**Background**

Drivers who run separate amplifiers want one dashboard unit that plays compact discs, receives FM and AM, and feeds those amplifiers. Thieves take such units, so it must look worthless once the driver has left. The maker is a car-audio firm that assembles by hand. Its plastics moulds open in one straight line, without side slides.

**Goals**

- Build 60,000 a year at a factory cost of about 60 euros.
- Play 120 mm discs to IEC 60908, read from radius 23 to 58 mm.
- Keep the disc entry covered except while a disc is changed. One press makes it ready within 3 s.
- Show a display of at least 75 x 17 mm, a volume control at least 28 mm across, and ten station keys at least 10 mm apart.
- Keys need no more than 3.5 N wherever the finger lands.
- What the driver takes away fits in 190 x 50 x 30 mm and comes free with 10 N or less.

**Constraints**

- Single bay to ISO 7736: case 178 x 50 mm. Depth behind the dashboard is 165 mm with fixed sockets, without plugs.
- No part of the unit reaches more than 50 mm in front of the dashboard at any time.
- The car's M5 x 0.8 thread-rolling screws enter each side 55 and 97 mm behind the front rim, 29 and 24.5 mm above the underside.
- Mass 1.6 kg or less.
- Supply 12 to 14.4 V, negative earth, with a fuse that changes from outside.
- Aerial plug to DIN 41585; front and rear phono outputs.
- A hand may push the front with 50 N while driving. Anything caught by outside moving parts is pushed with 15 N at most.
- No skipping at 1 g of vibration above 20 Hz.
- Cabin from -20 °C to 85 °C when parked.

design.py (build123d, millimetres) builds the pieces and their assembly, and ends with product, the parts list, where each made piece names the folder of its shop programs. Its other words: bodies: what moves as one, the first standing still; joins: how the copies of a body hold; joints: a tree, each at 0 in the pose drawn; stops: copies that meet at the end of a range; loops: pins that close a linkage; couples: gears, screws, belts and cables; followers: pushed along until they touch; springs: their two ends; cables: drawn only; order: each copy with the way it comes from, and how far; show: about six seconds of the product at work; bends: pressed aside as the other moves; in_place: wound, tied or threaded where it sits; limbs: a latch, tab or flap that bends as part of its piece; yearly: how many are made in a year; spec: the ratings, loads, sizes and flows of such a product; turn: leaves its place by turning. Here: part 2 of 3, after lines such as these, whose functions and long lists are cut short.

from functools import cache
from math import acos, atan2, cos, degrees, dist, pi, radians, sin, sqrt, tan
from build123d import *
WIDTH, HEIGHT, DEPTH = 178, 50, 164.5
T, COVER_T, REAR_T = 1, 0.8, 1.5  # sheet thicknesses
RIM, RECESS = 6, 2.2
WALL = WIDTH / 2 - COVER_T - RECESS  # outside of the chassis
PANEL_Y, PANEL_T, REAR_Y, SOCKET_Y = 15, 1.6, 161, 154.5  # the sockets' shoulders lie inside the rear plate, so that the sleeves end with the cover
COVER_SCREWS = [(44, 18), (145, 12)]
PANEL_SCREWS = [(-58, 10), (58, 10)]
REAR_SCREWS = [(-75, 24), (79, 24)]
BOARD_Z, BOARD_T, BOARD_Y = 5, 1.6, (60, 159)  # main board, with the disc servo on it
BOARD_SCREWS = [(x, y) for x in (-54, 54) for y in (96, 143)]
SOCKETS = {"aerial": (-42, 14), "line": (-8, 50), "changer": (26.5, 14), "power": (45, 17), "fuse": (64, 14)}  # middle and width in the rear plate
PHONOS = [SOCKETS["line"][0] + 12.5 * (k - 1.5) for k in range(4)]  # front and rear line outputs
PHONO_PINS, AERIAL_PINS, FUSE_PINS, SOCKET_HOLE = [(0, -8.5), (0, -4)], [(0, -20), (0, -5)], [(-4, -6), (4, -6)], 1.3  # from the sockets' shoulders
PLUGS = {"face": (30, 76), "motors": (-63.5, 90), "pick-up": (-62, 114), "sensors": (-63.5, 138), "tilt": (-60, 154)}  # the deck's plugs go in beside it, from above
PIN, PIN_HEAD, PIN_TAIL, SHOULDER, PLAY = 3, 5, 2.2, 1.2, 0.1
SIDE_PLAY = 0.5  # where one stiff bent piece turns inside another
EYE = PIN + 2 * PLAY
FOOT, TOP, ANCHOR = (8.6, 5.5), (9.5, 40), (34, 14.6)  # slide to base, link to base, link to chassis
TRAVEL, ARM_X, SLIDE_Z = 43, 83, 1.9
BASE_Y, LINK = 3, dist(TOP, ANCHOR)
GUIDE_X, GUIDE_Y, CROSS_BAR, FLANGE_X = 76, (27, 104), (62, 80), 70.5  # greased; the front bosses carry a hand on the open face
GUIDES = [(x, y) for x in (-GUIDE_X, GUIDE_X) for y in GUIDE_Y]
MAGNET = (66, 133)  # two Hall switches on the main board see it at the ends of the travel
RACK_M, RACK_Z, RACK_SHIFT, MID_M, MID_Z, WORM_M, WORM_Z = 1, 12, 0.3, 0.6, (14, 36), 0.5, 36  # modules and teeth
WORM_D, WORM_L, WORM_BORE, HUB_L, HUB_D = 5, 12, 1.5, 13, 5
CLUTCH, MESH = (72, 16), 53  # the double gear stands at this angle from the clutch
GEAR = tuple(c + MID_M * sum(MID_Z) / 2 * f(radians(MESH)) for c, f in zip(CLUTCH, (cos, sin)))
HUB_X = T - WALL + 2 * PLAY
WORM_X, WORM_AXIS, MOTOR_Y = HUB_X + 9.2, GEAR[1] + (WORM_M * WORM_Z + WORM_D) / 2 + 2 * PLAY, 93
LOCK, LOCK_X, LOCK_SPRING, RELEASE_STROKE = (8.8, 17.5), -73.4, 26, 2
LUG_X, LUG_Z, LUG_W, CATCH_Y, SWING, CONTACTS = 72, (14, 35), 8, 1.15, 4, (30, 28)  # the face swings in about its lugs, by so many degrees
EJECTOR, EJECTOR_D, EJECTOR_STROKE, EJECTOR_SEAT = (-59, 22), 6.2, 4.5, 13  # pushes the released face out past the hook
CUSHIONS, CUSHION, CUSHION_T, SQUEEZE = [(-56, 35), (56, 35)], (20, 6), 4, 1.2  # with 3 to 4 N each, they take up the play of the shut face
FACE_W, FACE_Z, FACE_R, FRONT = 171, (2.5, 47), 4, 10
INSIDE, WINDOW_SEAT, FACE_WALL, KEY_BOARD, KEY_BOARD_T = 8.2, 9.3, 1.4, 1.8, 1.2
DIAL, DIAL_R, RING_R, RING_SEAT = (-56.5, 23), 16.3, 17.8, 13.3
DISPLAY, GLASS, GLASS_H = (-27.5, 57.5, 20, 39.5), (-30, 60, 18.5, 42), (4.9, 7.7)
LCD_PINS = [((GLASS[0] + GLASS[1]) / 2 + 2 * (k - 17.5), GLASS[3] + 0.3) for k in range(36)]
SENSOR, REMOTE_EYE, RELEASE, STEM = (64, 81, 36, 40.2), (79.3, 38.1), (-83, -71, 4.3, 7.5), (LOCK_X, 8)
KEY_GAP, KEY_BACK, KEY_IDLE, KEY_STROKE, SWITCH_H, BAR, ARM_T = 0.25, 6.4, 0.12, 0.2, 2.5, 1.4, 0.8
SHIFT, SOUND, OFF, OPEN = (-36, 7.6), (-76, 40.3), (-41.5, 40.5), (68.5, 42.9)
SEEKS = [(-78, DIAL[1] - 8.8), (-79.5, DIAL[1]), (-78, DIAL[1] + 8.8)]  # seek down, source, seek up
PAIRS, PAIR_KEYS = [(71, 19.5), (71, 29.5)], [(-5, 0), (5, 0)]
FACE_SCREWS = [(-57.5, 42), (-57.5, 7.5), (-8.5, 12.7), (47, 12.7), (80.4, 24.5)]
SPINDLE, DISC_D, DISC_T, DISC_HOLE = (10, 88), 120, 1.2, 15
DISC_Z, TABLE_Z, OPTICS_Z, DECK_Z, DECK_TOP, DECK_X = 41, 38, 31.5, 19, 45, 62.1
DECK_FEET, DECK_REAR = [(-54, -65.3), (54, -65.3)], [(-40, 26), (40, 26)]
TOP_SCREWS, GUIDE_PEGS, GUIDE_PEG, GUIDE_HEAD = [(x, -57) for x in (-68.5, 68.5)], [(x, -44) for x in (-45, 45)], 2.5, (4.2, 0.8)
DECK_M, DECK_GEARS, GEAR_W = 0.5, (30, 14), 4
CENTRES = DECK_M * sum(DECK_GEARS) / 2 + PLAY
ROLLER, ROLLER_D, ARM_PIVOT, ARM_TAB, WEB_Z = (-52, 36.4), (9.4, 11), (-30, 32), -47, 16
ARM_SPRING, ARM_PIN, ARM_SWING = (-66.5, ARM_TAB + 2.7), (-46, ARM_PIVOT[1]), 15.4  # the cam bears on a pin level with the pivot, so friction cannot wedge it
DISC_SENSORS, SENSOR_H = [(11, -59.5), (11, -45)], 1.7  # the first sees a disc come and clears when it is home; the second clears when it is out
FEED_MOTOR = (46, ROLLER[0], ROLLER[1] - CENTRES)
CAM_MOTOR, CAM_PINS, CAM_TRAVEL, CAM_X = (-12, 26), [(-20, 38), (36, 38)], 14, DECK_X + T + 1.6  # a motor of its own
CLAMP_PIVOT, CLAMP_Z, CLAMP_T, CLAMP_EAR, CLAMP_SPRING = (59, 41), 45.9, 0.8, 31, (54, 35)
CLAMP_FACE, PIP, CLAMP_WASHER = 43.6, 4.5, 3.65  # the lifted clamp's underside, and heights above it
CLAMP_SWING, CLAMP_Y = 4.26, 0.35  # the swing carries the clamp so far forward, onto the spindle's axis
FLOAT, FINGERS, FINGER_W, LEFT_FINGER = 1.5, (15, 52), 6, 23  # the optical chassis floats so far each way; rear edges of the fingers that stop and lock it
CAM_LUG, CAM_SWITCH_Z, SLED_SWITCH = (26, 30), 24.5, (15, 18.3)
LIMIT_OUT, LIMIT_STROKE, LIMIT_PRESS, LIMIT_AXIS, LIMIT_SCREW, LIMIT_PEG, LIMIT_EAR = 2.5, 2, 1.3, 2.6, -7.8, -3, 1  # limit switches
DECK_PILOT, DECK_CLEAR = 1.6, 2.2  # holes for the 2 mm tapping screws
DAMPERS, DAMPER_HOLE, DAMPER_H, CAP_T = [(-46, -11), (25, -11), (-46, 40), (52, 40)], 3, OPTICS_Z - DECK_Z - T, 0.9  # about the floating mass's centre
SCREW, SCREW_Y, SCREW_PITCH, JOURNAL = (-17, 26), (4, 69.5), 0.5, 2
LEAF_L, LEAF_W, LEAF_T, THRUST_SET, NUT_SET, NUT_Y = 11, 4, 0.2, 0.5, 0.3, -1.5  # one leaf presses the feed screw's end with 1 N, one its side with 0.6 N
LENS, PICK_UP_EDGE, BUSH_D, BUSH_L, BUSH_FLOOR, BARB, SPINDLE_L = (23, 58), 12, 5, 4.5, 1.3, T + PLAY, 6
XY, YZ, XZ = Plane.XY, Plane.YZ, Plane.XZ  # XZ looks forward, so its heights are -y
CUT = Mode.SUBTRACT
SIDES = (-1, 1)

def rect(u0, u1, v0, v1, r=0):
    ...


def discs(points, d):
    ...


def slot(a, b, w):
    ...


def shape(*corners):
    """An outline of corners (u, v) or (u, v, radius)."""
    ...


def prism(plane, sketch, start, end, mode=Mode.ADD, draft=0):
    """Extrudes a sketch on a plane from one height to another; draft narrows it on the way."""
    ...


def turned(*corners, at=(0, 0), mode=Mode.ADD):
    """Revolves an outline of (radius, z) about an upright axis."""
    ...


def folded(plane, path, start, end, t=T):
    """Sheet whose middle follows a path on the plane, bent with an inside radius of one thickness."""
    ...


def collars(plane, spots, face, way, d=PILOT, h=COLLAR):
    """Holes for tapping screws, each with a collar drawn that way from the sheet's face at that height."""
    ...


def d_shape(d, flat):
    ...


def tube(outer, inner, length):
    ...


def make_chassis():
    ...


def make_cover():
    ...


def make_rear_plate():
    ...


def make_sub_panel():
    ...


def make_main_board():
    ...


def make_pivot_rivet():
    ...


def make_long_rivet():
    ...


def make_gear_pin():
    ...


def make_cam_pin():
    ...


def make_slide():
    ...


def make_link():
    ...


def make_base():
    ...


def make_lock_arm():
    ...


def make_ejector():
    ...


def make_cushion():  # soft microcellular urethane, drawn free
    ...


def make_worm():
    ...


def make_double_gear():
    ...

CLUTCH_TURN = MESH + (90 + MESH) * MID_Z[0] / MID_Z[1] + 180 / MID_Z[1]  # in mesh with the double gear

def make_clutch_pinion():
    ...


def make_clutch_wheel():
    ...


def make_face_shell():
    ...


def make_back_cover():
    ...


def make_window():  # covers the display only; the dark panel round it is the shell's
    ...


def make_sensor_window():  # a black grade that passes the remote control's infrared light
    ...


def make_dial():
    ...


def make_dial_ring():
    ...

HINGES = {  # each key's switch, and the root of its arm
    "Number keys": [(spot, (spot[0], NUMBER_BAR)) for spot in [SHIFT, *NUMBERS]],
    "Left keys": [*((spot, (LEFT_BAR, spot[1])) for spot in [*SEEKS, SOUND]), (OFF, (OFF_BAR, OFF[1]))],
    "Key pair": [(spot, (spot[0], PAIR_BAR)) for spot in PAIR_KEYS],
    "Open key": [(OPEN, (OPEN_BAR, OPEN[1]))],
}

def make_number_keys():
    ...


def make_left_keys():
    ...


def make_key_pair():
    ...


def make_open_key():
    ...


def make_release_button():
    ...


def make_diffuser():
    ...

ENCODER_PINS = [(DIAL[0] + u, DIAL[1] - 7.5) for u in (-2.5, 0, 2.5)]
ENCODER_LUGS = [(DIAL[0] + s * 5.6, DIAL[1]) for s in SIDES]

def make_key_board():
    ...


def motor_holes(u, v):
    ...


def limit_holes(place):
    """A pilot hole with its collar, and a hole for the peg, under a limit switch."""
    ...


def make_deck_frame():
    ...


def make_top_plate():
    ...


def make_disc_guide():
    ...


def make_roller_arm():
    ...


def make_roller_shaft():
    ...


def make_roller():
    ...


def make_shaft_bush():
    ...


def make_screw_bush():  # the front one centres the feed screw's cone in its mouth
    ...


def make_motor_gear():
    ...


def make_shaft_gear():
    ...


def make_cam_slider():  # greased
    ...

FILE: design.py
def make_optical_chassis():
    (sx, sz), (front, rear), z, top, ear, side = SCREW, SCREW_Y, OPTICS_Z + T / 2, OPTICS_Z + T, CLAMP_EAR - T / 2, DECK_X - FLOAT
    stop = sqrt((DISC_D / 2 + 0.5) ** 2 - (CLAMP_EAR - T) ** 2)  # the ears stop the disc just past the spindle
    edge = [(-53.5, -19, 4), (32.5, -19, 4), (32.5, 6, 4), (side, 6, 1), (side, FINGERS[1]), (52, FINGERS[1], 2), (47, 47.5, 2), (ear - 3, 47.5), (ear - 3, rear - 3), (3 - ear, rear - 3), (3 - ear, 47.5),
            (-53.5, 47.5, 4), (-53.5, LEFT_FINGER + 5, 2), (-side, LEFT_FINGER + 3, 1), (-side, LEFT_FINGER - FINGER_W - 3, 1), (-53.5, LEFT_FINGER - FINGER_W - 5, 2)]
    fingers = [rect(-50, -DECK_X - T - FLOAT, LEFT_FINGER - FINGER_W, LEFT_FINGER, 0.5), *(rect(55, CAM_X + 2 + FLOAT, y - FINGER_W, y, 0.5) for y in FINGERS)]
    with BuildPart() as p:
        prism(XY, shape(*edge) + fingers, OPTICS_Z, top)
        prism(XY, shape((-38.5, front - 2), (sx + 6.5, front - 2), (sx + 6.5, 14), (PICK_UP_EDGE, 14, 1), (PICK_UP_EDGE, 62.5, 1), (-14.5, 62.5, 1), (-14.5, 19, 1), (-38.5, 19, 1)), OPTICS_Z, top, CUT)
        folded(YZ, [(front - 3, z), (front + T / 2, z), (front + T / 2, sz - 4.5)], -36.5, sx + 4.5)
        folded(YZ, [(rear - 4, z), (rear - T / 2, z), (rear - T / 2, sz - 4.5)], sx - 4.5, sx + LEAF_L + 4)
        for s in SIDES:
            folded(XZ, [(s * (ear - 4), z), (s * ear, z), (s * ear, CLAMP_PIVOT[1] + 3.5)], -stop, -CLAMP_PIVOT[0] - 4)
        prism(XZ, discs([SCREW], BUSH_D), 0, -rear, CUT)
        prism(XZ, slot(SCREW, (sx - 6, sz), JOURNAL + 0.4), T - rear, -rear, CUT)  # lets the feed screw in
        collars(XZ, [(sx + LEAF_L, sz)], T - rear, 1, DECK_PILOT)
        prism(XZ, motor_holes(sx - CENTRES, sz), -front, -front - T, CUT)
        prism(YZ, discs([CLAMP_PIVOT], PIN_TAIL), -CLAMP_EAR, CLAMP_EAR, CUT)
        prism(XY, discs(DAMPERS, DAMPER_HOLE) + discs([CLAMP_SPRING], 1.5) + discs([(0, 0)], 6.1) + discs([(0, -8.5), (0, 8.5)], 2.2), OPTICS_Z, top, CUT)
        limit_holes(LIMITS[2])
    return p.part


def make_damper():
    h, r = DAMPER_H, DAMPER_HOLE / 2
    stud = [(2.2, h), (r, h), (r, h + T), (r + 0.4, h + T), (0.8, h + T + 3), (0, h + T + 3)]  # pulled through by its tip
    with BuildPart() as p:
        turned((0, 4), (1.4, 4, 0.6), (1.5, h - 3.3, 0.4), (5.45, h - 3.3, 2.2), (5.5, CAP_T), (6.35, CAP_T), (6.3, h - 2.45, 3), (2.3, h - 2.45, 0.4), *stud)
    return p.part


def make_damper_cap():  # shuts the bag, which it stretches by 4 %, and seats the spring
    r = DAMPER_HOLE / 2 + 0.04
    with BuildPart() as p:
        turned((0, -2), (r - 0.3, -2), (r, -1.3), (r, 0), (7.5, 0), (7.5, CAP_T), (5.7, CAP_T), (5.7, 2.6), (5.3, 3.2), (4.6, 3.2), (4.5, CAP_T), (0, CAP_T))
    return p.part


def make_turntable():
    hub, top, r = OPTICS_Z + 1.6 - TABLE_Z, OPTICS_Z + SPINDLE_L - TABLE_Z, DISC_HOLE / 2 - 0.05
    with BuildPart() as p:
        turned((0.98, hub), (2.5, hub), (2.6, -1.8), (15, -1.8), (15, 0), (13, 0), (13, -0.3), (r, -0.3), (r, 0.4), (r - 1.25, 1.8), (r - 2.1, 1.8), (r - 2.2, -0.3), (2.6, -0.3), (2.5, top + 0.8), (0, top + 0.8), (0, top), (0.98, top))  # pressed on as far as the spindle's end, where the clamp keeps it
    return p.part


def make_clamp_arm():
    (y, z), x, mid, tongue, lift = CLAMP_PIVOT, CLAMP_EAR + SIDE_PLAY + CLAMP_T / 2, CLAMP_Z + CLAMP_T / 2, CLAMP_FACE + PIP + CLAMP_T / 2, FINGERS[0]
    edge = [(-8, -6.5, 6), (8, -6.5, 6), (16, 22, 6), (48, lift, 4), (52, lift - 5, 2), (68.5, lift - 5, 1), (68.5, lift, 1), (59, lift, 2), (59, 41, 3), (x - 3, 50), (x - 3, y + 4), (3 - x, y + 4), (3 - x, 50)]
    holes = discs([(0, CLAMP_Y)], HUB_D + 1.8) + rect(-2.2, 2.2, -3.7, 12, 0.4) + discs([CLAMP_SPRING], 1.5) + shape((-7, 21, 3), (7, 21, 3), (20, 54, 4), (-19, 54, 4))
    with BuildPart() as p:
        prism(XY, shape(*edge) - holes, CLAMP_Z, CLAMP_Z + CLAMP_T)
        folded(YZ, [(13, mid), (9.5, mid), (9.5 - tongue + mid, tongue), (-1.8, tongue)], -1.3, 1.3, CLAMP_T)  # bears on the clamp's pip
        for s in SIDES:
            folded(XZ, [(s * (x - 4), mid), (s * x, mid), (s * x, z - 3.3)], 4 - y, -4 - y, CLAMP_T)
        prism(YZ, discs([CLAMP_PIVOT], EYE), -WIDTH, WIDTH, CUT)
    return p.part


def make_clamp():  # it floats in its arm, centres on the turntable's cone, and is pressed only at its pip
    underside = [(0, 3.2), (1.4, 3.2), (1.5, 0.7), (6.1, 0.7), (7.3, 0.05), (8, 0.05), (8.5, 0.4), (12.9, 0.4), (13.2, 0), (14.4, 0)]
    with BuildPart() as p:
        turned(*underside, (15, 0.6), (15, 1.4), (6.3, 1.6), (HUB_D / 2, 1.7), (HUB_D / 2, PIP - 0.3, 0.2), (0, PIP - 0.3))
        with Locations((0, 0, PIP - 0.6)):
            Sphere(0.6)
    return p.part


FEED_ENDS, JOURNAL_END, FEED_THREAD = (BUSH_FLOOR, SCREW_Y[1] - SCREW_Y[0] + THRUST_SET), BUSH_L - 0.6, (10.5, 60.3)  # from the front tab
FEED_BLANK = PIN - 0.65 * SCREW_PITCH  # the thread is rolled up from this


def make_feed_screw():  # knurled under its gear
    (front, rear), (start, end), r = FEED_ENDS, FEED_THREAD, JOURNAL / 2
    run_out = [(PIN / 2, start - 1), (FEED_BLANK / 2, start - 0.5), (FEED_BLANK / 2, start - 0.1), (PIN / 2, start)]
    with BuildPart() as p:
        turned((0, front), (r, front, 0.2), (r, JOURNAL_END), (PIN / 2, JOURNAL_END + 0.5), *run_out, (PIN / 2, end), (r, end + 0.5), (r, rear, 0.9), (0, rear))
    return p.part


def make_sled_leaf():  # drawn flat, as it is when free
    with BuildPart() as p:
        prism(XY, rect(-2, LEAF_L + 2, -LEAF_W / 2, LEAF_W / 2, 1) - discs([(LEAF_L, 0)], DECK_CLEAR), 0, LEAF_T)
    return p.part


SPRINGS = {  # wire, outside, active coils, free length, fitted length, ends
    "Clutch spring": (0.6, 7, 3, 8.5, 5.2, "closed"),
    "Lock spring": (0.3, 3, 7, 10, LOCK[0] + 2.2 - BASE_Y - T, "closed"),
    "Release spring": (0.25, 3.6, 6, 12, KEY_BACK - 0.6 + BASE_Y - 1.5, "closed"),
    "Ejector spring": (0.45, 4.2, 6, 14.2, EJECTOR_SEAT - BASE_Y - T, "closed"),
    "Float spring": (0.7, 14.8, 5, 12.8, DAMPER_H - CAP_T, "closed"),  # with the bags, 14 Hz
    "Roller spring": (0.55, 4.2, 20, 21, DECK_TOP - WEB_Z - 2 * T, "hooks"),
    "Clamp spring": (0.45, 3.2, 8, 9.5, CLAMP_Z - OPTICS_Z - T, "hooks"),
}


def spring(name):
    wire, outer, _, _, fitted, _ = SPRINGS[name]
    return tube(outer, outer - 2 * wire, fitted)


# Bought parts

def screw(d, length, head, high, point):
    with BuildPart() as p:
        turned((0, -length), (0.1 * d if point > 1 else 0.38 * d, -length), (d / 2, point - length), (d / 2, 0), (head / 2, 0), (head / 2, high, high / 2), (0, high))
        prism(XY, rect(-0.5 * d, 0.5 * d, -0.1 * d, 0.1 * d) + rect(-0.1 * d, 0.1 * d, -0.5 * d, 0.5 * d), high, 0.4 * high, CUT)
    return p.part


FACE_MOTOR_SIZE, GEARED_SIZE, SPINDLE_SIZE = (15.5, 12, 27, (5, 1.2), 5.5, (1.6, 2), WORM_BORE, 5), (12, 10, 24, (4, 0.8), 4.5, (1.6, 1.5), 3, 4, 9), (24.4, 25, 12.3, (6, 1.2), 8.5, (2, 3), 2, 8)


def motor(across, flats, length, boss, holes, thread, shaft, tabs, gearbox=0):
    """Its front lies on z = 0, with the screws along x."""
    with BuildPart() as p:
        prism(XY, discs([(0, 0)], across) & rect(-across, across, -flats / 2, flats / 2), 0, -length)
        if gearbox:
            prism(XY, rect(-across / 2, across / 2, -flats / 2, flats / 2), 0, -gearbox)
        prism(XY, discs([(0, 0)], boss[0]), 0, boss[1])
        prism(XY, discs([(0, 0)], shaft + 0.06), boss[1], -4, CUT)
        prism(XY, discs([(s * holes, 0) for s in SIDES], thread[0]), 0, -thread[1] - 0.5, CUT)
        for s in SIDES:
            prism(XY, rect(s * tabs - 0.2, s * tabs + 0.2, -0.9, 0.9), -length, -length - 2.5)
    return p.part


def motor_shaft(d, length, flat=0):
    with BuildPart() as p:
        prism(XY, discs([(0, 0)], d), -3.95, length)
        if flat:
            prism(XY, rect(-d, d, flat - d / 2, d), 1, length, CUT)
    return p.part


NUT_SEAT = SCREW[1] - PIN / 2 + NUT_SET


def make_pick_up():
    x, z = SCREW
    with BuildPart() as p:
        prism(XY, rect(x + 3, PICK_UP_EDGE - 0.3, -8, 4, 1), z - 3, OPTICS_Z - 0.4)
        prism(XY, rect(-8, 8, -8, 4, 2), OPTICS_Z - 0.4, TABLE_Z - 2.2)  # two-axis actuator
        turned((0, TABLE_Z - 2.2), (2.3, TABLE_Z - 2.2), (2.3, TABLE_Z - 1.5, 0.6), (0, TABLE_Z - 1.5))  # lens
        prism(XZ, rect(x - 2.7, x + 4, z - 3, z + 3, 1) - discs([SCREW], PIN), 7, -4)  # nut
        prism(XZ, rect(7, PICK_UP_EDGE + 2.5, OPTICS_Z - 1.5, OPTICS_Z + T + 1.5) - rect(PICK_UP_EDGE - 0.3, 20, OPTICS_Z - 0.05, OPTICS_Z + T + 0.05), 3, -3)  # fork
        prism(XZ, rect(7, SLED_SWITCH[0] + 1, OPTICS_Z - 3.8, OPTICS_Z - 0.4), 3, -3)  # presses the limit switch
        prism(XY, rect(x - 4, x + LEAF_L + 2.5, NUT_Y - 2.5, NUT_Y + 2.5), z - 3, NUT_SEAT, CUT)
        prism(XY, rect(x - 4, x + 2.5, NUT_Y - 2.5, NUT_Y + 2.5), NUT_SEAT, z, CUT)
        prism(XY, discs([(x + LEAF_L, NUT_Y)], DECK_PILOT), NUT_SEAT, NUT_SEAT + 5.6, CUT)
    return p.part


def make_display():
    with BuildPart() as p:
        prism(XY, rect(*GLASS), *GLASS_H)
        with Locations(*[(u, v - 0.1, 2.7) for u, v in LCD_PINS]):
            Box(0.5, 0.4, 6.6)
    return p.part


def make_switch():
    with BuildPart() as p:
        prism(XY, rect(-2.1, 2.1, -1.6, 1.6), 0, SWITCH_H - 0.7)
        prism(XY, rect(-1.25, 1.25, -1.05, 1.05), 0.9, SWITCH_H, CUT)
    return p.part


def make_switch_button():
    with BuildPart() as p:
        prism(XY, rect(-1.2, 1.2, -1, 1), 0.9 + KEY_STROKE, SWITCH_H)
    return p.part


def make_encoder():
    with BuildPart() as p:
        prism(XY, rect(-6.2, 6.2, -7.8, 5.8, 0.8), 0, 4.5)
        prism(XY, discs([(0, 0)], 7), 4.5, 6.5)
        prism(XY, discs([(0, 0)], 6.06), 2.5, 6.5, CUT)
        prism(XY, Pos(-DIAL[0], -DIAL[1]) * (discs(ENCODER_PINS, 0.6) + discs(ENCODER_LUGS, 1.2)), 0, -2.6)
    return p.part

def make_encoder_shaft():
    with BuildPart() as p:
        prism(XY, discs([(0, 0)], 6), 2.55, 7)
        prism(XY, d_shape(6, 4.5), 7, 12.6)
    return p.part

def make_contact_strip():
    with BuildPart() as p:
        prism(XY, rect(-14, 14, -3, 3, 0.5), -BASE_Y, -BASE_Y - T - 1.5)
        prism(XY, rect(-15.5, 15.5, -4, 4), -BASE_Y, -1.5)  # the pins' springs press this flange onto the base
        prism(XY, discs(CONTACT_PINS, 0.9), -1.5, KEY_BOARD - KEY_BOARD_T)  # as the face holds them, 1 mm in
    return p.part


CONTACT_PINS, FACE_WIRES = [(2 * k - 11, 0) for k in range(12)], "GND FACE_8V LAMPS GND FITTED FACE_SDA FACE_SCL KEY0 KEY1 ENC_A ENC_B IR"


def make_sensor():
    with BuildPart() as p:
        prism(XY, rect(-2, 2, -1.5, 1.5), -SENSOR_H, 0)
    return p.part


def make_limit_switch():
    """It lies on z = 0, with its plunger along x."""
    with BuildPart() as p:
        prism(XY, rect(-5.5, 0, -2.5, 2.5), 0, 4)
        prism(XY, rect(-10, -5.5, -2.5, 2.5) - discs([(LIMIT_SCREW, 0)], DECK_CLEAR), 0, LIMIT_EAR)
        prism(XY, discs([(LIMIT_PEG, 0)], 1.5), 0, -0.9)
        prism(YZ, discs([(0, LIMIT_AXIS)], 1.7), 0, -4, CUT)
    return p.part


def make_limit_plunger():
    with BuildPart() as p:
        prism(YZ, discs([(0, LIMIT_AXIS)], 1.6), LIMIT_STROKE - 4, LIMIT_OUT)
    return p.part


def socket(width, y0, y1, height, pins):
    prism(XY, rect(-width / 2, width / 2, y0, y1), 0, height)
    prism(XY, discs(pins, SOCKET_HOLE - 0.3), 0, -BOARD_T - 1.2)


def make_phono_socket():  # for a phono plug: sleeve 8.3, pin 3.2
    with BuildPart() as p:
        socket(10, -11, 0, 11, PHONO_PINS)
        prism(XZ, discs([(0, 6.2)], 8.3), 0, -10)
        prism(XZ, discs([(0, 6.2)], 3.2), 6, -10, CUT)
    return p.part


def make_aerial_socket():  # for a DIN 41585 plug: barrel 9.5, pin 3.2
    with BuildPart() as p:
        socket(12, -22, 8, 11.2, AERIAL_PINS)
        prism(XZ, discs([(0, 5.7)], 9.5), 8, -8, CUT)
        prism(XZ, discs([(0, 5.7)], 3.2), 21, 8, CUT)
    return p.part


def fuse_blades(t=0.8):  # ISO 8820-3 mini blade
    return Sketch() + [rect(s * 2.65, s * 5.45, 3.5 - t / 2, 3.5 + t / 2) for s in SIDES]


def make_fuse_holder():
    with BuildPart() as p:
        socket(13, -11, 0, 7, FUSE_PINS)
        prism(XZ, fuse_blades(0.75), 0, 8, CUT)  # its clips grip the blades
    return p.part


def make_fuse():
    with BuildPart() as p:
        prism(XZ, fuse_blades(), 0, 7.5)
        prism(XZ, rect(-5.45, 5.45, 1.6, 5.4), 0, -8.8)
    return p.part


def make_magnet():
    with BuildPart() as p:
        prism(XY, discs([(0, 0)], 4), 0, 1)
    return p.part


# Places

def put(point, z_dir, x_dir=None):
    return Location(Plane(origin=point, x_dir=x_dir, z_dir=z_dir))


def across(x, spot, way=1, turn=0):
    """On an axis along x through (y, z), pointing that way."""
    return put((x, *spot), (way, 0, 0), (0, 1, 0)) * Rot(0, 0, turn)


def in_deck(x, y, z):
    return [x + SPINDLE[0], y + SPINDLE[1], z]


FACE, DECK = Location(XZ), Pos(*SPINDLE)
KEY_SETS = [("Number keys", 1, (0, 0)), ("Left keys", 1, (0, 0)), ("Key pair", 1, PAIRS[0]), ("Key pair", 2, PAIRS[1]), ("Open key", 1, (0, 0))]
KEYS = [(name, copy, spot, root, (spot[0] + u, spot[1] + v)) for name, copy, (u, v) in KEY_SETS for spot, root in HINGES[name]]
SWITCHES = [FACE * Pos(*place, KEY_BOARD) * Rot(0, 0, 90 * (spot in SEEKS)) for _, _, spot, _, place in KEYS]
FACE_MOTOR = put((WORM_X, MOTOR_Y, WORM_AXIS), (0, -1, 0), (0, 0, 1))
GEAR_MOTORS = [DECK * across(FEED_MOTOR[0], FEED_MOTOR[1:]), DECK * across(DECK_X, CAM_MOTOR), DECK * put((SCREW[0] - CENTRES, SCREW_Y[0], SCREW[1]), (0, 1, 0), (1, 0, 0))]  # feed, cam, sled
GEAR_SEATS = [10 - GEAR_W, CAM_X - DECK_X, 10 - GEAR_W]  # the first and the last are pressed flush with the shaft's end
GEAR_TURNS = [Rot(0, 0, a) for a in (6, 6, 0)]
SPINDLE_MOTOR = DECK * Pos(0, 0, OPTICS_Z) * Rot(0, 0, 90)
RIVETS = [
    *(Pos(*spot, SLIDE_Z - PLAY) for spot in GUIDES),  # 1-4 slide
    *(across(s * (ARM_X + T + PLAY), ANCHOR, -s) for s in SIDES),  # 5-6 links
    *(across(s * (ARM_X - PLAY), spot, s) for spot in (FOOT, TOP) for s in SIDES),  # 7-10 base
    across(LOCK_X - 1.5 - PLAY, LOCK),  # 11 lock arm
    *(DECK * across(CAM_X - PLAY, spot) for spot in CAM_PINS),  # 12-13 cam slider
]
LONG_RIVETS = [
    *(DECK * across(s * DECK_X, ARM_PIVOT, -s) for s in SIDES),  # 1-2 roller arm
    *(DECK * across(s * CLAMP_EAR, CLAMP_PIVOT, s) for s in SIDES),  # 3-4 clamp arm
]
CASE_SCREWS = [
    *(Pos(*spot, BOARD_Z + BOARD_T) for spot in BOARD_SCREWS),  # 1-4 main board
    *(FACE * Pos(*spot, -PANEL_Y) for spot in PANEL_SCREWS),  # 5-6 sub panel
    *(DECK * Pos(*spot, DECK_TOP + T) for spot in TOP_SCREWS),  # 7-8 top plate
    *(DECK * Pos(*spot, DECK_Z + T) for spot in DECK_FEET),  # 9-10 deck
    *(put((u, REAR_Y + REAR_T, v), (0, 1, 0)) for u, v in REAR_SCREWS + [(u + SPINDLE[0], v) for u, v in DECK_REAR]),  # 11-14 rear plate
    *(across(s * (WIDTH / 2 - RECESS), spot, s) for s in SIDES for spot in COVER_SCREWS),  # 15-18 cover
]
MOTOR_SCREWS = [place * Pos(s * apart, 0, T) for place, apart in [(FACE_MOTOR, 5.5), *((m, 4.5) for m in GEAR_MOTORS)] for s in SIDES]  # set with thread lock, like the spindle screws
BUSHES = [*(DECK * across(s * (DECK_X - SIDE_PLAY), ROLLER, -s) for s in SIDES), *(DECK * put((SCREW[0], y, SCREW[1]), (0, -s, 0)) for s, y in zip(SIDES, SCREW_Y))]
LIMITS = [*(put((DECK_X + T, y + s * (LIMIT_OUT - LIMIT_PRESS), CAM_SWITCH_Z), (1, 0, 0), (0, -s, 0)) for s, y in zip(SIDES, (CAM_LUG[0], CAM_LUG[1] + CAM_TRAVEL))),
          put((*SLED_SWITCH, OPTICS_Z), (0, 0, -1), (0, 1, 0))]  # unclamped, clamped, innermost track
PRESSED = [LIMIT_PRESS, 0, SLED_SWITCH[1] + LIMIT_OUT - LENS[0] + 3]
LEAVES = [DECK * put((SCREW[0], SCREW_Y[1], SCREW[1]), (0, 1, 0), (1, 0, 0)), DECK * put((SCREW[0], LENS[0] + NUT_Y, NUT_SEAT), (0, 0, -1), (1, 0, 0))]  # thrust, nut
DECK_SCREWS = [*(DECK * place * Pos(LIMIT_SCREW, 0, LIMIT_EAR) for place in LIMITS), *(place * Pos(LEAF_L, 0, LEAF_T) for place in LEAVES)]
AT_REAR = Pos(0, SOCKET_Y, BOARD_Z + BOARD_T)

if __name__ == "__main__":
    pivot, case_screw, face_screw, small_screw = make_pivot_rivet(), screw(2.6, 6, 4.9, 2.16, 2.08), screw(2, 8, 3.8, 1.66, 1.6), screw(1.6, 2.5, 3.2, 1.3, 0.2)
    link, pin, pair, switch, button, damper, damper_cap = make_link(), make_gear_pin(), make_key_pair(), make_switch(), make_switch_button(), make_damper(), make_damper_cap()
    shaft_bush, screw_bush, leaf, limit, plunger, sensor = make_shaft_bush(), make_screw_bush(), make_sled_leaf(), make_limit_switch(), make_limit_plunger(), make_sensor()
    cushion, phono, deck_screw, float_spring, washer = make_cushion(), make_phono_socket(), screw(2, 5, 3.8, 1.66, 1.6), spring("Float spring"), tube(9.5, HUB_D - 0.2, 0.3)
    long_rivet, gear_motor, gear_shaft, motor_gear, shaft_gear = make_long_rivet(), motor(*GEARED_SIZE), motor_shaft(3, 10, 2.5), make_motor_gear(), make_shaft_gear()
    link_angle = degrees(atan2(TOP[1] - ANCHOR[1], TOP[0] - ANCHOR[0]))
    assembly = Compound(children=[
        Location() * make_chassis(),  # Chassis-1
        Location() * make_cover(),  # Cover-1
        FACE * Pos(0, 0, -REAR_Y - REAR_T) * make_rear_plate(),  # Rear plate-1
        FACE * make_sub_panel(),  # Sub panel-1
        Pos(0, 0, BOARD_Z) * make_main_board(),  # Main board-1
        *[Pos(x, 0) * AT_REAR * phono for x in PHONOS],  # Phono socket
        Pos(SOCKETS["aerial"][0], 0) * AT_REAR * make_aerial_socket(),  # Aerial socket-1
        Pos(SOCKETS["fuse"][0], 0) * AT_REAR * make_fuse_holder(),  # Fuse holder-1
        Pos(SOCKETS["fuse"][0], 0) * AT_REAR * make_fuse(),  # Fuse-1
        *[place * case_screw for place in CASE_SCREWS],  # Case screw
        *[place * pivot for place in RIVETS],  # Pivot rivet
        *[place * long_rivet for place in LONG_RIVETS],  # Long rivet
        Location() * make_slide(),  # Slide-1
        Pos(*MAGNET, SLIDE_Z + T) * make_magnet(),  # Magnet-1
        *[across(x, ANCHOR, 1, link_angle) * link for x in (-ARM_X - T, ARM_X)],  # Link
        Location() * make_base(),  # Base-1
        across(LOCK_X, (0, 0)) * make_lock_arm(),  # Lock arm-1
        put((LOCK_X, BASE_Y + T, LOCK_SPRING), (0, 1, 0)) * spring("Lock spring"),  # Lock spring-1
        put((EJECTOR[0], BASE_Y, EJECTOR[1]), (0, 1, 0)) * make_ejector(),  # Ejector-1
        put((EJECTOR[0], BASE_Y + T, EJECTOR[1]), (0, 1, 0)) * spring("Ejector spring"),  # Ejector spring-1
        *[put((u, BASE_Y + T, v), (0, 1, 0), (1, 0, 0)) * cushion for u, v in CUSHIONS],  # Cushion
        FACE * Pos(*CONTACTS) * make_contact_strip(),  # Contact strip-1
        FACE_MOTOR * motor(*FACE_MOTOR_SIZE),  # Face motor-1
        FACE_MOTOR * motor_shaft(WORM_BORE + 0.04, 15),  # Face motor shaft-1
        put((WORM_X, GEAR[0] + WORM_L / 2, WORM_AXIS), (0, -1, 0), (0, 0, -1)) * make_worm(),  # Worm-1
        *[across(T - WALL, spot) * pin for spot in (CLUTCH, GEAR)],  # Gear pin
        across(HUB_X, GEAR, 1, 90) * make_double_gear(),  # Double gear-1
        across(HUB_X, CLUTCH, 1, -90) * make_clutch_pinion(),  # Clutch pinion-1
        across(HUB_X + 4.5, CLUTCH, 1, CLUTCH_TURN) * make_clutch_wheel(),  # Clutch wheel-1
        across(HUB_X + 7, CLUTCH) * spring("Clutch spring"),  # Clutch spring-1
        across(HUB_X + 7 + SPRINGS["Clutch spring"][4], CLUTCH) * washer,  # Clutch washer-1
        *[place * small_screw for place in MOTOR_SCREWS],  # Motor screw
        FACE * make_face_shell(),  # Face shell-1
        FACE * make_back_cover(),  # Back cover-1
        FACE * make_window(),  # Window-1
        FACE * make_sensor_window(),  # Sensor window-1
        FACE * Pos(*DIAL) * make_dial(),  # Dial-1
        FACE * Pos(*DIAL) * make_dial_ring(),  # Dial ring-1
        Location() * make_number_keys(),  # Number keys-1
        Location() * make_left_keys(),  # Left keys-1
        *[Pos(u, 0, v) * pair for u, v in PAIRS],  # Key pair
        Location() * make_open_key(),  # Open key-1
        FACE * make_release_button(),  # Release button-1
        FACE * Pos(*STEM, 1.5 - BASE_Y) * spring("Release spring"),  # Release spring-1
        FACE * Pos(0, 0, KEY_BOARD - KEY_BOARD_T) * make_key_board(),  # Key board-1
        FACE * make_diffuser(),  # Diffuser-1
        FACE * make_display(),  # Display-1
        FACE * Pos(*DIAL, KEY_BOARD) * make_encoder(),  # Encoder-1
        FACE * Pos(*DIAL, KEY_BOARD) * make_encoder_shaft(),  # Encoder shaft-1
        *[place * switch for place in SWITCHES],  # Switch
        *[place * button for place in SWITCHES],  # Switch button
        *[FACE * put((*spot, KEY_BOARD - KEY_BOARD_T - 1.2), (0, 0, -1)) * face_screw for spot in FACE_SCREWS],  # Face screw
        DECK * make_deck_frame(),  # Deck frame-1
        DECK * Pos(0, 0, DECK_TOP) * make_top_plate(),  # Top plate-1
        DECK * make_disc_guide(),  # Disc guide-1
        *[DECK * Pos(*spot, DECK_TOP - PLAY) * sensor for spot in DISC_SENSORS],  # Disc sensor
        DECK * make_roller_arm(),  # Roller arm-1
        DECK * across(DECK_X - SIDE_PLAY, ARM_PIN) * make_cam_pin(),  # Cam pin-1
        DECK * across(0, ROLLER, -1) * make_roller_shaft(),  # Roller shaft-1
        DECK * across(0, ROLLER, -1) * make_roller(),  # Roller-1
        DECK * Pos(*ARM_SPRING, WEB_Z + T) * spring("Roller spring"),  # Roller spring-1
        *[place * shaft_bush for place in BUSHES[:2]],  # Shaft bush
        *[place * screw_bush for place in BUSHES[2:]],  # Screw bush
        *[place * gear_motor for place in GEAR_MOTORS[:2]],  # Gear motor
        *[place * turn * gear_shaft for place, turn in zip(GEAR_MOTORS[:2], GEAR_TURNS)],  # Gear motor shaft
        GEAR_MOTORS[2] * gear_motor,  # Sled motor-1
        GEAR_MOTORS[2] * GEAR_TURNS[2] * gear_shaft,  # Sled motor shaft-1
        *[place * turn * Pos(0, 0, z) * motor_gear for place, turn, z in zip(GEAR_MOTORS, GEAR_TURNS, GEAR_SEATS)],  # Motor gear
        DECK * across(FEED_MOTOR[0] + GEAR_SEATS[0], ROLLER) * shaft_gear,  # Shaft gear-1
        GEAR_MOTORS[2] * Pos(CENTRES, 0, GEAR_SEATS[2]) * Rot(0, 0, 180 / DECK_GEARS[1]) * shaft_gear,  # Shaft gear-2
        DECK * across(CAM_X, (0, 0)) * make_cam_slider(),  # Cam slider-1
        DECK * make_optical_chassis(),  # Optical chassis-1
        *[DECK * Pos(*spot, DECK_Z + T) * damper for spot in DAMPERS],  # Damper
        *[DECK * Pos(*spot, DECK_Z + T) * damper_cap for spot in DAMPERS],  # Damper cap
        *[DECK * Pos(*spot, DECK_Z + T + CAP_T) * float_spring for spot in DAMPERS],  # Float spring
        SPINDLE_MOTOR * motor(*SPINDLE_SIZE),  # Spindle motor-1
        SPINDLE_MOTOR * motor_shaft(2, SPINDLE_L),  # Spindle-1
        *[SPINDLE_MOTOR * Pos(s * 8.5, 0, T) * screw(2, 3, 4, 1.6, 0.24) for s in SIDES],  # Spindle screw
        DECK * Pos(0, 0, TABLE_Z) * make_turntable(),  # Turntable-1
        BUSHES[2] * make_feed_screw(),  # Feed screw-1
        DECK * Pos(0, LENS[0]) * make_pick_up(),  # Pick-up-1
        *[place * leaf for place in LEAVES],  # Sled leaf
        *[DECK * place * limit for place in LIMITS],  # Limit switch
        *[DECK * place * Pos(-pressed, 0) * plunger for place, pressed in zip(LIMITS, PRESSED)],  # Limit plunger
        *[place * deck_screw for place in DECK_SCREWS],  # Deck screw
        DECK * make_clamp_arm(),  # Clamp arm-1
        DECK * Pos(0, CLAMP_Y, CLAMP_FACE) * make_clamp(),  # Clamp-1
        DECK * Pos(0, CLAMP_Y, CLAMP_FACE + CLAMP_WASHER) * washer,  # Clamp washer-1
        DECK * Pos(*CLAMP_SPRING, OPTICS_Z + T) * spring("Clamp spring"),  # Clamp spring-1
        DECK * Pos(0, 0, DISC_Z) * tube(DISC_D, DISC_HOLE, DISC_T),  # Disc-1
    ])


def made(name, material, finish, **more):
    return {name: {"folder": name.lower().replace(" ", "_"), "material": material, "finish": finish, **more}}


def bought(name, what, material, finish, grams, **more):
    return {name: {"bought": what, "material": material, "finish": finish, "grams": grams, **more}}


def tapped(size, pitch):
    apart, (d, deep) = size[4:6]
    return [{"male": False, "d": d, "pitch": pitch, "from": [s * apart, 0, 0], "to": [s * apart, 0, -deep]} for s in SIDES]


def copies(name, *numbers):
    return [f"{name}-{n}" for n in numbers]


def joint(name, kind, on, at, axis, travel=None, **more):
    return {"name": name, "type": kind, "on": on, "moves": name, "at": list(at), "axis": list(axis), **({"range": travel} if travel else {}), **more}


def step(parts, way, travel=30):
    return {"put": [parts] if isinstance(parts, str) else parts, "from": way, "travel": travel}


def group(name, *steps):
    return {"group": name, "steps": list(steps)}

def key_limb(n, name, copy, spot, root, place):
    (u, v), (a, b), long = spot, root, dist(spot, root)
    du, dv, free = (u - a) / long, (v - b) / long, long - BAR / 2
    wide, reach = (5.6, 10.2) if spot == OPEN else (2.3, 5.2) if spot in (SOUND, OFF) else (5.2, 6) if spot == SEEKS[1] else (3.5, 6) if spot in SEEKS else (5.02, 3.2)
    ends = [(u - du * (free - 0.02) + dv * wide, v - dv * (free - 0.02) + du * wide), (u + du * reach - dv * wide, v + dv * reach - du * wide)]
    (u0, u1), (v0, v1) = map(sorted, zip(*ends))
    return {"name": f"key {n}", "of": f"{name}-{copy}", "box": [[u0, -14, v0], [u1, 0, v1]],
            "at": [place[0] - du * free, -KEY_BACK - ARM_T / 2, place[1] - dv * free], "axis": [-dv, 0, du], "range": [0, degrees((KEY_IDLE + KEY_STROKE) / free)]}


def lead(plug, *through, d=1.6, side=0, along=0):
    """A wire or flat cable from its terminal to its header on the main board."""
    return {"d": d, "finish": "grey plastic", "through": [*through, ["frame", [PLUGS[plug][0] + along, PLUGS[plug][1] + side, BOARD_Z + BOARD_T + 3], DOWN]]}


def face_core(u):
    """One of the flat cable's cores, from its spring pin on the base."""
    x = CONTACTS[0] + u / 2
    return lead("face", ["face", [CONTACTS[0] + u, BASE_Y + T + 1.5, CONTACTS[1]], BACK], ["face", [x, 9, 20], DOWN], ["frame", [x, PANEL_Y, 9.5], BACK], ["frame", [x, 60, 13], BACK], d=0.8, along=0.75 * u)


def two_leads(plug, side, body, ends, way, *through):
    """Both wires of a motor or switch; side is their place along the header."""
    return [lead(plug, [body, list(end.position), list(way)], *(["frame", [x + s / 2, y + s / 2, z], to] for (x, y, z), to in through), d=0.8, side=side + 0.75 * s) for s, end in zip(SIDES, ends)]


def motor_leads(plug, side, body, place, size, *through):
    return two_leads(plug, side, body, [place * Pos(s * size[7], 0, -size[2] - 2) for s in SIDES], -Plane(place).z_dir, *through)


def limit_leads(side, body, place, *through):
    return two_leads("sensors", side, body, [DECK * place * Pos(LIMIT_PEG, 1.2 * s, 4) for s in SIDES], Plane(place).z_dir, *through)


UP, DOWN, LEFT, RIGHT, FORE, BACK = [0, 0, 1], [0, 0, -1], [-1, 0, 0], [1, 0, 0], [0, -1, 0], [0, 1, 0]
STEEL, DARK, BLACK, ACETAL = "galvanised steel DX51D", "#2e2f31 plastic", "#151516 plastic", "acetal (POM)"
RACK_RATIO = pi * RACK_M * RACK_Z / 360
OPENED = TRAVEL / RACK_RATIO * MID_Z[1] / MID_Z[0] * WORM_Z  # degrees of the face motor
CAM_RATIO, DECK_RATIO = pi * DECK_M * DECK_GEARS[0] / 360, DECK_GEARS[0] / DECK_GEARS[1]
CLAMPED, EJECT, FAR = CAM_TRAVEL / CAM_RATIO, -2 * ROLLER[0], 10000
EJECTED = degrees(EJECT / (DISC_Z - ROLLER[1])) / DECK_RATIO  # degrees of the feed motor
LEVEL = {"clamp.lean": CLAMP_SWING}  # the clamp lies flat on the disc under its sloping arm
SLED = [-1, LENS[1] - LENS[0] + 0.5]
SLED_TURN = [end / SCREW_PITCH * 360 / DECK_RATIO for end in SLED]
N20, FAST_N20 = (f"geared DC motor 12 x 10 x 24, 6 V, {rpm} rpm, flatted shaft 3 x 10" for rpm in (60, 1000))  # the bridges pulse 8 V down to 6
FF050, RF300 = "DC motor 15.5 x 12 x 27, 8 V, 5000 rpm, knurled shaft 1.5 x 15", "disc spindle motor 24.4 x 12.3, 6 V, shaft 2 x 6"
TACT, ENCODER = "tactile switch 4.2 x 3.2 x 2.5, surface mount, 1 N", "rotary encoder 12 mm, low profile, 24 detents, flatted shaft 6"
LIMIT, PUSH_ON = "detector switch 10 x 5 x 4, stroke 2, closes after 0.5, 0.3 N", "push-on retaining washer 5 mm"
EACH_KEY = range(1, len(KEYS) + 1)
FACE_PARTS = ["Face shell-1", "Back cover-1", "Window-1", "Sensor window-1", "Number keys-1", "Left keys-1", "Key pair-1", "Key pair-2", "Open key-1", "Key board-1", "Diffuser-1", "Display-1", "Encoder-1",
              "Release spring-1", *copies("Switch", *EACH_KEY), *copies("Face screw", 1, 2, 3, 4, 5)]
STAKED = {"Pivot rivet": [*["Chassis"] * 6, *["Base"] * 5, *["Deck frame"] * 2], "Long rivet": [*["Deck frame"] * 2, *["Optical chassis"] * 2], "Gear pin": ["Chassis"] * 2, "Cam pin": ["Roller arm"]}
REAR_PARTS = [*copies("Phono socket", 1, 2, 3, 4), "Aerial socket-1", "Fuse holder-1"]

product = {
    "name": "Car CD player and FM/AM tuner",
    "yearly": 60000,
    "pieces": {name: entry for piece in [
        *(made(name, STEEL, "zinc steel") for name in ("Chassis", "Link", "Deck frame", "Top plate", "Roller arm", "Optical chassis", "Clamp arm")), made("Slide", "structural steel S355", "zinc steel"),
        made("Cover", STEEL, "#3c3d3f paint"), made("Base", STEEL, "#1c1c1d paint"), made("Rear plate", "aluminium 5052-H32", "aluminium"),
        made("Sub panel", "PC-ABS", BLACK), made("Face shell", "PC-ABS", DARK), made("Back cover", "PC-ABS", BLACK), made("Window", "PC", "clear"), made("Sensor window", "PC", BLACK),
        made("Dial", "PC-ABS", BLACK), made("Dial ring", "PC-ABS", "#c8c9cb plastic"), made("Diffuser", "PC", "white plastic"),
        made("Release button", "PC-ABS", DARK),
        *(made(name, "PC-ABS", "#2e2f31 paint") for name in ("Number keys", "Open key")), *(made(name, "PC-ABS", "#151516 paint") for name in ("Left keys", "Key pair")),  # translucent, and lit from behind
        *(made(name, ACETAL, "white plastic") for name in ("Lock arm", "Double gear", "Clutch pinion", "Shaft gear", "Shaft bush", "Screw bush", "Cam slider", "Clamp", "Damper cap")),
        made("Disc guide", ACETAL, BLACK, set=True), made("Ejector", ACETAL, BLACK), made("Turntable", ACETAL, BLACK), made("Clutch wheel", "PA6", "#d9d2b8 plastic"), made("Motor gear", "PA6", "#d9d2b8 plastic"),
        made("Roller", "silicone", "grey rubber"), made("Damper", "rubber EPDM", "black rubber"), made("Cushion", "foam", "black rubber"), made("Worm", "brass C360", "brass"),
        *(made(name, "cold-heading steel C10C", "zinc steel", set=True) for name in STAKED),
        made("Roller shaft", "stainless steel 304", "steel"), made("Sled leaf", "stainless spring steel 301", "steel", flexible=True),
        made("Feed screw", "stainless steel 304", "steel", threads=[{"male": True, "d": PIN, "pitch": SCREW_PITCH, "from": [0, 0, FEED_THREAD[0]], "to": [0, 0, FEED_THREAD[1]]}]),
        *(made(name, "spring steel", "steel") for name in SPRINGS),
        made("Main board", "FR4", "green plastic"), made("Key board", "FR4", "green plastic"),
        *({name: {"bought": what}} for name, what in [("Case screw", "TAPPING 2.6x6"), ("Face screw", "TAPPING 2x8"), ("Deck screw", "TAPPING 2x5"), ("Motor screw", "ISO7045 M1.6x2.5"), ("Spindle screw", "ISO7045 M2x3")]),
        {"Magnet": {"bought": "MAGNET 4x1"}},
        *(bought(name, PUSH_ON, "spring steel", "blackened steel", 0.1, flexible=True) for name in ("Clutch washer", "Clamp washer")),
        bought("Limit switch", LIMIT, "PBT", BLACK, 0.3), bought("Limit plunger", LIMIT, "POM", "white plastic", 0.02),
        bought("Phono socket", "phono (RCA) socket, right angle, for boards", "brass", "steel", 2.5), bought("Aerial socket", "car aerial socket DIN 41585, right angle, for boards", "steel", "zinc steel", 6),
        bought("Fuse holder", "holder with spring clips for a mini blade fuse, right angle, for boards", "PA6", BLACK, 1.5), bought("Fuse", "mini blade fuse 3 A 32 V", "PA6", "violet plastic", 0.5),
        bought("Face motor", FF050, "steel", "zinc steel", 18, threads=tapped(FACE_MOTOR_SIZE, 0.35)), bought("Face motor shaft", FF050, "steel", "steel", 0.3),
        bought("Gear motor", N20, "steel", "zinc steel", 8.5, threads=tapped(GEARED_SIZE, 0.35)), bought("Gear motor shaft", N20, "steel", "steel", 0.7),
        bought("Sled motor", FAST_N20, "steel", "zinc steel", 8.5, threads=tapped(GEARED_SIZE, 0.35)), bought("Sled motor shaft", FAST_N20, "steel", "steel", 0.7),
        bought("Spindle motor", RF300, "steel", "zinc steel", 21.6, threads=tapped(SPINDLE_SIZE, 0.4)), bought("Spindle", RF300, "steel", "steel", 0.3),
        bought("Pick-up", "optical CD pick-up 780 nm with two-axis actuator and M3 nut", "PPS", BLACK, 14,
               threads=[{"male": False, "d": PIN, "pitch": SCREW_PITCH, "from": [SCREW[0], -7, SCREW[1]], "to": [SCREW[0], 4, SCREW[1]]}]),
        bought("Disc sensor", "reflective photo sensor 4 x 3, 3.3 V", "epoxy", BLACK, 0.1),
        bought("Display", "segment LCD glass 90 x 23.5, 128 segments, 36 pins at 2, 3 V", "glass", "#eef1ec plastic", 15),
        bought("Switch", TACT, "PA6", "black plastic", 0.06), bought("Switch button", TACT, "POM", "grey plastic", 0.01),
        bought("Encoder", ENCODER, "PBT", BLACK, 2.5), bought("Encoder shaft", ENCODER, "POM", "black plastic", 0.4),
        bought("Contact strip", "spring-pin connector, 12 ways at 2 mm, 1 A", "PBT", BLACK, 1.5),
        bought("Disc", "compact disc 120 mm", "PC", "chrome", 16),  # the user's; it is fed, lowered and clamped with the rest
    ] for name, entry in piece.items()},
    "bodies": {
        "frame": ["Chassis-1"],
        "optics": ["Optical chassis-1", "Spindle motor-1", "Sled motor-1", "Limit switch-3", "Sled leaf-1", "Clamp spring-1", *copies("Spindle screw", 1, 2), *copies("Motor screw", 7, 8),
                   *copies("Screw bush", 1, 2), *copies("Long rivet", 3, 4), *copies("Deck screw", 3, 4)],
        "face motor": ["Face motor shaft-1", "Worm-1"],
        "double gear": ["Double gear-1"],
        "clutch": ["Clutch pinion-1", "Clutch wheel-1", "Clutch spring-1", "Clutch washer-1"],
        "slide": ["Slide-1", "Magnet-1"],
        "left link": ["Link-1"], "right link": ["Link-2"],
        "face": ["Base-1", "Contact strip-1", "Lock spring-1", "Ejector-1", "Ejector spring-1", *copies("Cushion", 1, 2), *copies("Pivot rivet", 7, 8, 9, 10, 11), *FACE_PARTS],
        "dial": ["Dial-1", "Dial ring-1", "Encoder shaft-1"],
        "release": ["Release button-1"], "lock": ["Lock arm-1"],
        "cam motor": ["Gear motor shaft-2", "Motor gear-2"], "cam": ["Cam slider-1"],
        "roller arm": ["Roller arm-1", "Cam pin-1", "Gear motor-1", *copies("Motor screw", 3, 4), *copies("Shaft bush", 1, 2)],
        "feed motor": ["Gear motor shaft-1", "Motor gear-1"], "roller": ["Roller shaft-1", "Roller-1", "Shaft gear-1"],
        "clamp arm": ["Clamp arm-1"], "clamp": ["Clamp-1", "Clamp washer-1"],
        "spindle": ["Spindle-1", "Turntable-1"],
        "sled motor": ["Sled motor shaft-1", "Motor gear-3"], "feed screw": ["Feed screw-1", "Shaft gear-2"], "pick-up": ["Pick-up-1", "Sled leaf-2", "Deck screw-5"],
        "disc": ["Disc-1"], **{f"limit {n}": [f"Limit plunger-{n}"] for n in (1, 2, 3)}, **{f"switch {n}": [f"Switch button-{n}"] for n in EACH_KEY},
    },
    "joins": [
        *([f"{pin}-{n}", f"{sheet}-1", "stake"] for pin, sheets in STAKED.items() for n, sheet in enumerate(sheets, 1)), ["Disc guide-1", "Top plate-1", "stake"],
        ["Worm-1", "Face motor shaft-1", "press"], ["Clutch washer-1", "Clutch pinion-1", "clamp"], ["Clamp washer-1", "Clamp-1", "clamp"], ["Magnet-1", "Slide-1", "glue"],
        ["Back cover-1", "Lock arm-1", "snap"],  # the hook does not bend: it swings on its rivet against the lock spring
        ["Display-1", "Diffuser-1", "glue"], ["Diffuser-1", "Key board-1", "glue"], *([part, "Base-1", "glue"] for part in ["Contact strip-1", *copies("Cushion", 1, 2)]),  # double-sided tape
        ["Window-1", "Face shell-1", "glue"], ["Sensor window-1", "Face shell-1", "glue"], ["Dial ring-1", "Dial-1", "glue"], ["Dial-1", "Encoder shaft-1", "press"],
        *([part, "Key board-1", "solder"] for part in ["Display-1", "Encoder-1", *copies("Switch", *EACH_KEY)]),
        ["Roller-1", "Roller shaft-1", "overmould"], ["Shaft gear-1", "Roller shaft-1", "press"], ["Shaft gear-2", "Feed screw-1", "press"], ["Turntable-1", "Spindle-1", "press"],
        *([f"Motor gear-{n}", shaft, "press"] for n, shaft in enumerate([*copies("Gear motor shaft", 1, 2), "Sled motor shaft-1"], 1)),
        *([f"{name}-{n}", sheet, "press"] for name, sheet in (("Shaft bush", "Roller arm-1"), ("Screw bush", "Optical chassis-1")) for n in (1, 2)),
        *([part, "Main board-1", "solder"] for part in REAR_PARTS), ["Fuse-1", "Fuse holder-1", "press"],
        *([f"Damper-{n}", "Optical chassis-1", "snap"] for n in (1, 2, 3, 4)),
        *([f"Damper cap-{n}", other, "press"] for n in (1, 2, 3, 4) for other in ("Deck frame-1", f"Damper-{n}")),
    ],
    "joints": [
        joint("face motor", "hinge", "frame", (WORM_X, MOTOR_Y, WORM_AXIS), BACK, [0, OPENED]),
        joint("double gear", "hinge", "frame", (WORM_X, *GEAR), RIGHT, holds_by=["Double gear-1", "Worm-1"]),
        joint("clutch", "hinge", "frame", (HUB_X + 5, *CLUTCH), LEFT),
        joint("slide", "slide", "frame", (-GUIDE_X, GUIDE_Y[0], SLIDE_Z), FORE, [0, TRAVEL]),
        joint("face", "hinge", "slide", (0, *FOOT), LEFT, [0, 72.2]),
        *(joint(name, "hinge", "frame", (s * (ARM_X + T / 2), *ANCHOR), RIGHT, [0, 45.1]) for s, name in zip(SIDES, ("left link", "right link"))),
        joint("dial", "hinge", "face", (DIAL[0], -FRONT, DIAL[1]), BACK, holds_by=["Encoder shaft-1", "Encoder-1"]),
        joint("release", "slide", "face", (STEM[0], -FRONT, STEM[1]), BACK, [0, RELEASE_STROKE]),
        joint("lock", "hinge", "face", (LOCK_X, *LOCK), RIGHT, [0, 12.9]),
        # Its motor has no brake: at both ends of the cam the arms rest on flats, and the gears' drag holds it
        joint("cam motor", "hinge", "frame", in_deck(CAM_X, *CAM_MOTOR), LEFT, [0, CLAMPED], after=LEVEL, holds_by=["Gear motor shaft-2", "Gear motor-2"]),
        joint("cam", "slide", "frame", in_deck(CAM_X, *CAM_PINS[0]), BACK, [0, CAM_TRAVEL]),
        joint("roller arm", "hinge", "frame", in_deck(0, *ARM_PIVOT), RIGHT, [0, ARM_SWING]),
        joint("feed motor", "hinge", "roller arm", in_deck(*FEED_MOTOR), LEFT, [0, EJECTED], after={"face motor": OPENED}),
        joint("roller", "hinge", "roller arm", in_deck(0, *ROLLER), RIGHT),
        joint("optics", "slide", "frame", in_deck(0, LENS[0], OPTICS_Z), UP, [-FLOAT, FLOAT], after={**LEVEL, "cam motor": CLAMPED}),
        joint("clamp arm", "hinge", "optics", in_deck(0, *CLAMP_PIVOT), RIGHT, [0, CLAMP_SWING]),
        joint("clamp", "ball", "clamp arm", in_deck(0, CLAMP_Y, CLAMP_FACE + PIP), UP, [-4.5, 4.5], slack=True),
        joint("spindle", "hinge", "optics", in_deck(0, 0, OPTICS_Z), DOWN),
        joint("sled motor", "hinge", "optics", in_deck(SCREW[0] - CENTRES, SCREW_Y[0], SCREW[1]), BACK, SLED_TURN),
        joint("feed screw", "hinge", "optics", in_deck(SCREW[0], LENS[0], SCREW[1]), FORE),
        joint("pick-up", "slide", "optics", in_deck(SCREW[0], LENS[0], SCREW[1]), BACK, SLED),
        joint("disc", "turn-slide", "optics", in_deck(0, FAR, DISC_Z), FORE, {"slide": [0, EJECT], "turn": [0, degrees((DISC_Z - TABLE_Z) / FAR)]}, about=RIGHT, comes_out=True),
        *(joint(f"limit {n}", "slide", on, (DECK * place * Pos(0, 0, LIMIT_AXIS)).position, -Plane(place).x_dir, [-pressed, LIMIT_STROKE - pressed])
          for n, on, place, pressed in zip((1, 2, 3), ("frame", "frame", "optics"), LIMITS, PRESSED)),
        *(joint(f"switch {n}", "slide", "face", place.position, BACK, [0, KEY_STROKE]) for n, place in enumerate(SWITCHES, 1)),
    ],
    "stops": [{"joint": "slide", "at": at, "between": ["Slide-1", f"Pivot rivet-{n}"]} for at, n in ((0, 1), (TRAVEL, 2))]
    + [{"joint": "cam", "at": at, "between": ["Cam slider-1", "Pivot rivet-12"]} for at in (0, CAM_TRAVEL)]
    + [{"joint": "optics", "at": s * FLOAT, "between": ["Optical chassis-1", "Deck frame-1"]} for s in SIDES]
    + [{"joint": "pick-up", "at": at, "between": ["Pick-up-1", "Optical chassis-1"]} for at in SLED]
    + [{"joint": "release", "at": at, "between": ["Release button-1", other]} for at, other in ((0, "Face shell-1"), (RELEASE_STROKE, "Back cover-1"))],
    "loops": [{"between": [name, "face"], "at": [s * (ARM_X + T / 2), *TOP], "axis": RIGHT} for s, name in zip(SIDES, ("left link", "right link"))],
    "couples": [
        {"follows": "double gear", "drive": "face motor", "ratio": 1 / WORM_Z, "between": ["Double gear-1", "Worm-1"]},
        {"follows": "clutch", "drive": "double gear", "ratio": MID_Z[0] / MID_Z[1], "between": ["Clutch wheel-1", "Double gear-1"]},
        {"follows": "slide", "drive": "clutch", "ratio": RACK_RATIO, "between": ["Slide-1", "Clutch pinion-1"]},
        {"follows": "cam", "drive": "cam motor", "ratio": CAM_RATIO, "between": ["Cam slider-1", "Motor gear-2"]},
        {"follows": "roller", "drive": "feed motor", "ratio": DECK_RATIO, "between": ["Shaft gear-1", "Motor gear-1"]},
        {"follows": "disc.slide", "drive": "roller", "between": ["Disc-1", "Roller-1"], "friction": True},
        {"follows": "feed screw", "drive": "sled motor", "ratio": DECK_RATIO, "between": ["Shaft gear-2", "Motor gear-3"]},
        {"follows": "pick-up", "drive": "feed screw", "ratio": SCREW_PITCH / 360, "between": ["Pick-up-1", "Feed screw-1"]},
    ],
    "followers": [
        {"joint": "lock", "between": ["Lock arm-1", "Release button-1"], "toward": -1},
        {"joint": "roller arm", "between": ["Cam pin-1", "Cam slider-1"], "toward": -1},
        {"joint": "clamp arm", "between": ["Clamp arm-1", "Cam slider-1"], "toward": 1},
        {"joint": "disc.turn", "between": ["Disc-1", "Roller-1"], "toward": 1},
        *({"joint": f"limit {n}", "between": [f"Limit plunger-{n}", other], "toward": -1} for n, other in enumerate(("Cam slider-1", "Cam slider-1", "Pick-up-1"), 1)),
        *({"joint": f"switch {n}", "between": [f"Switch button-{n}", f"key {n}"], "toward": -1} for n in EACH_KEY),
    ],
    "bends": [[bag, "Optical chassis-1"] for bag in copies("Damper", 1, 2, 3, 4)],
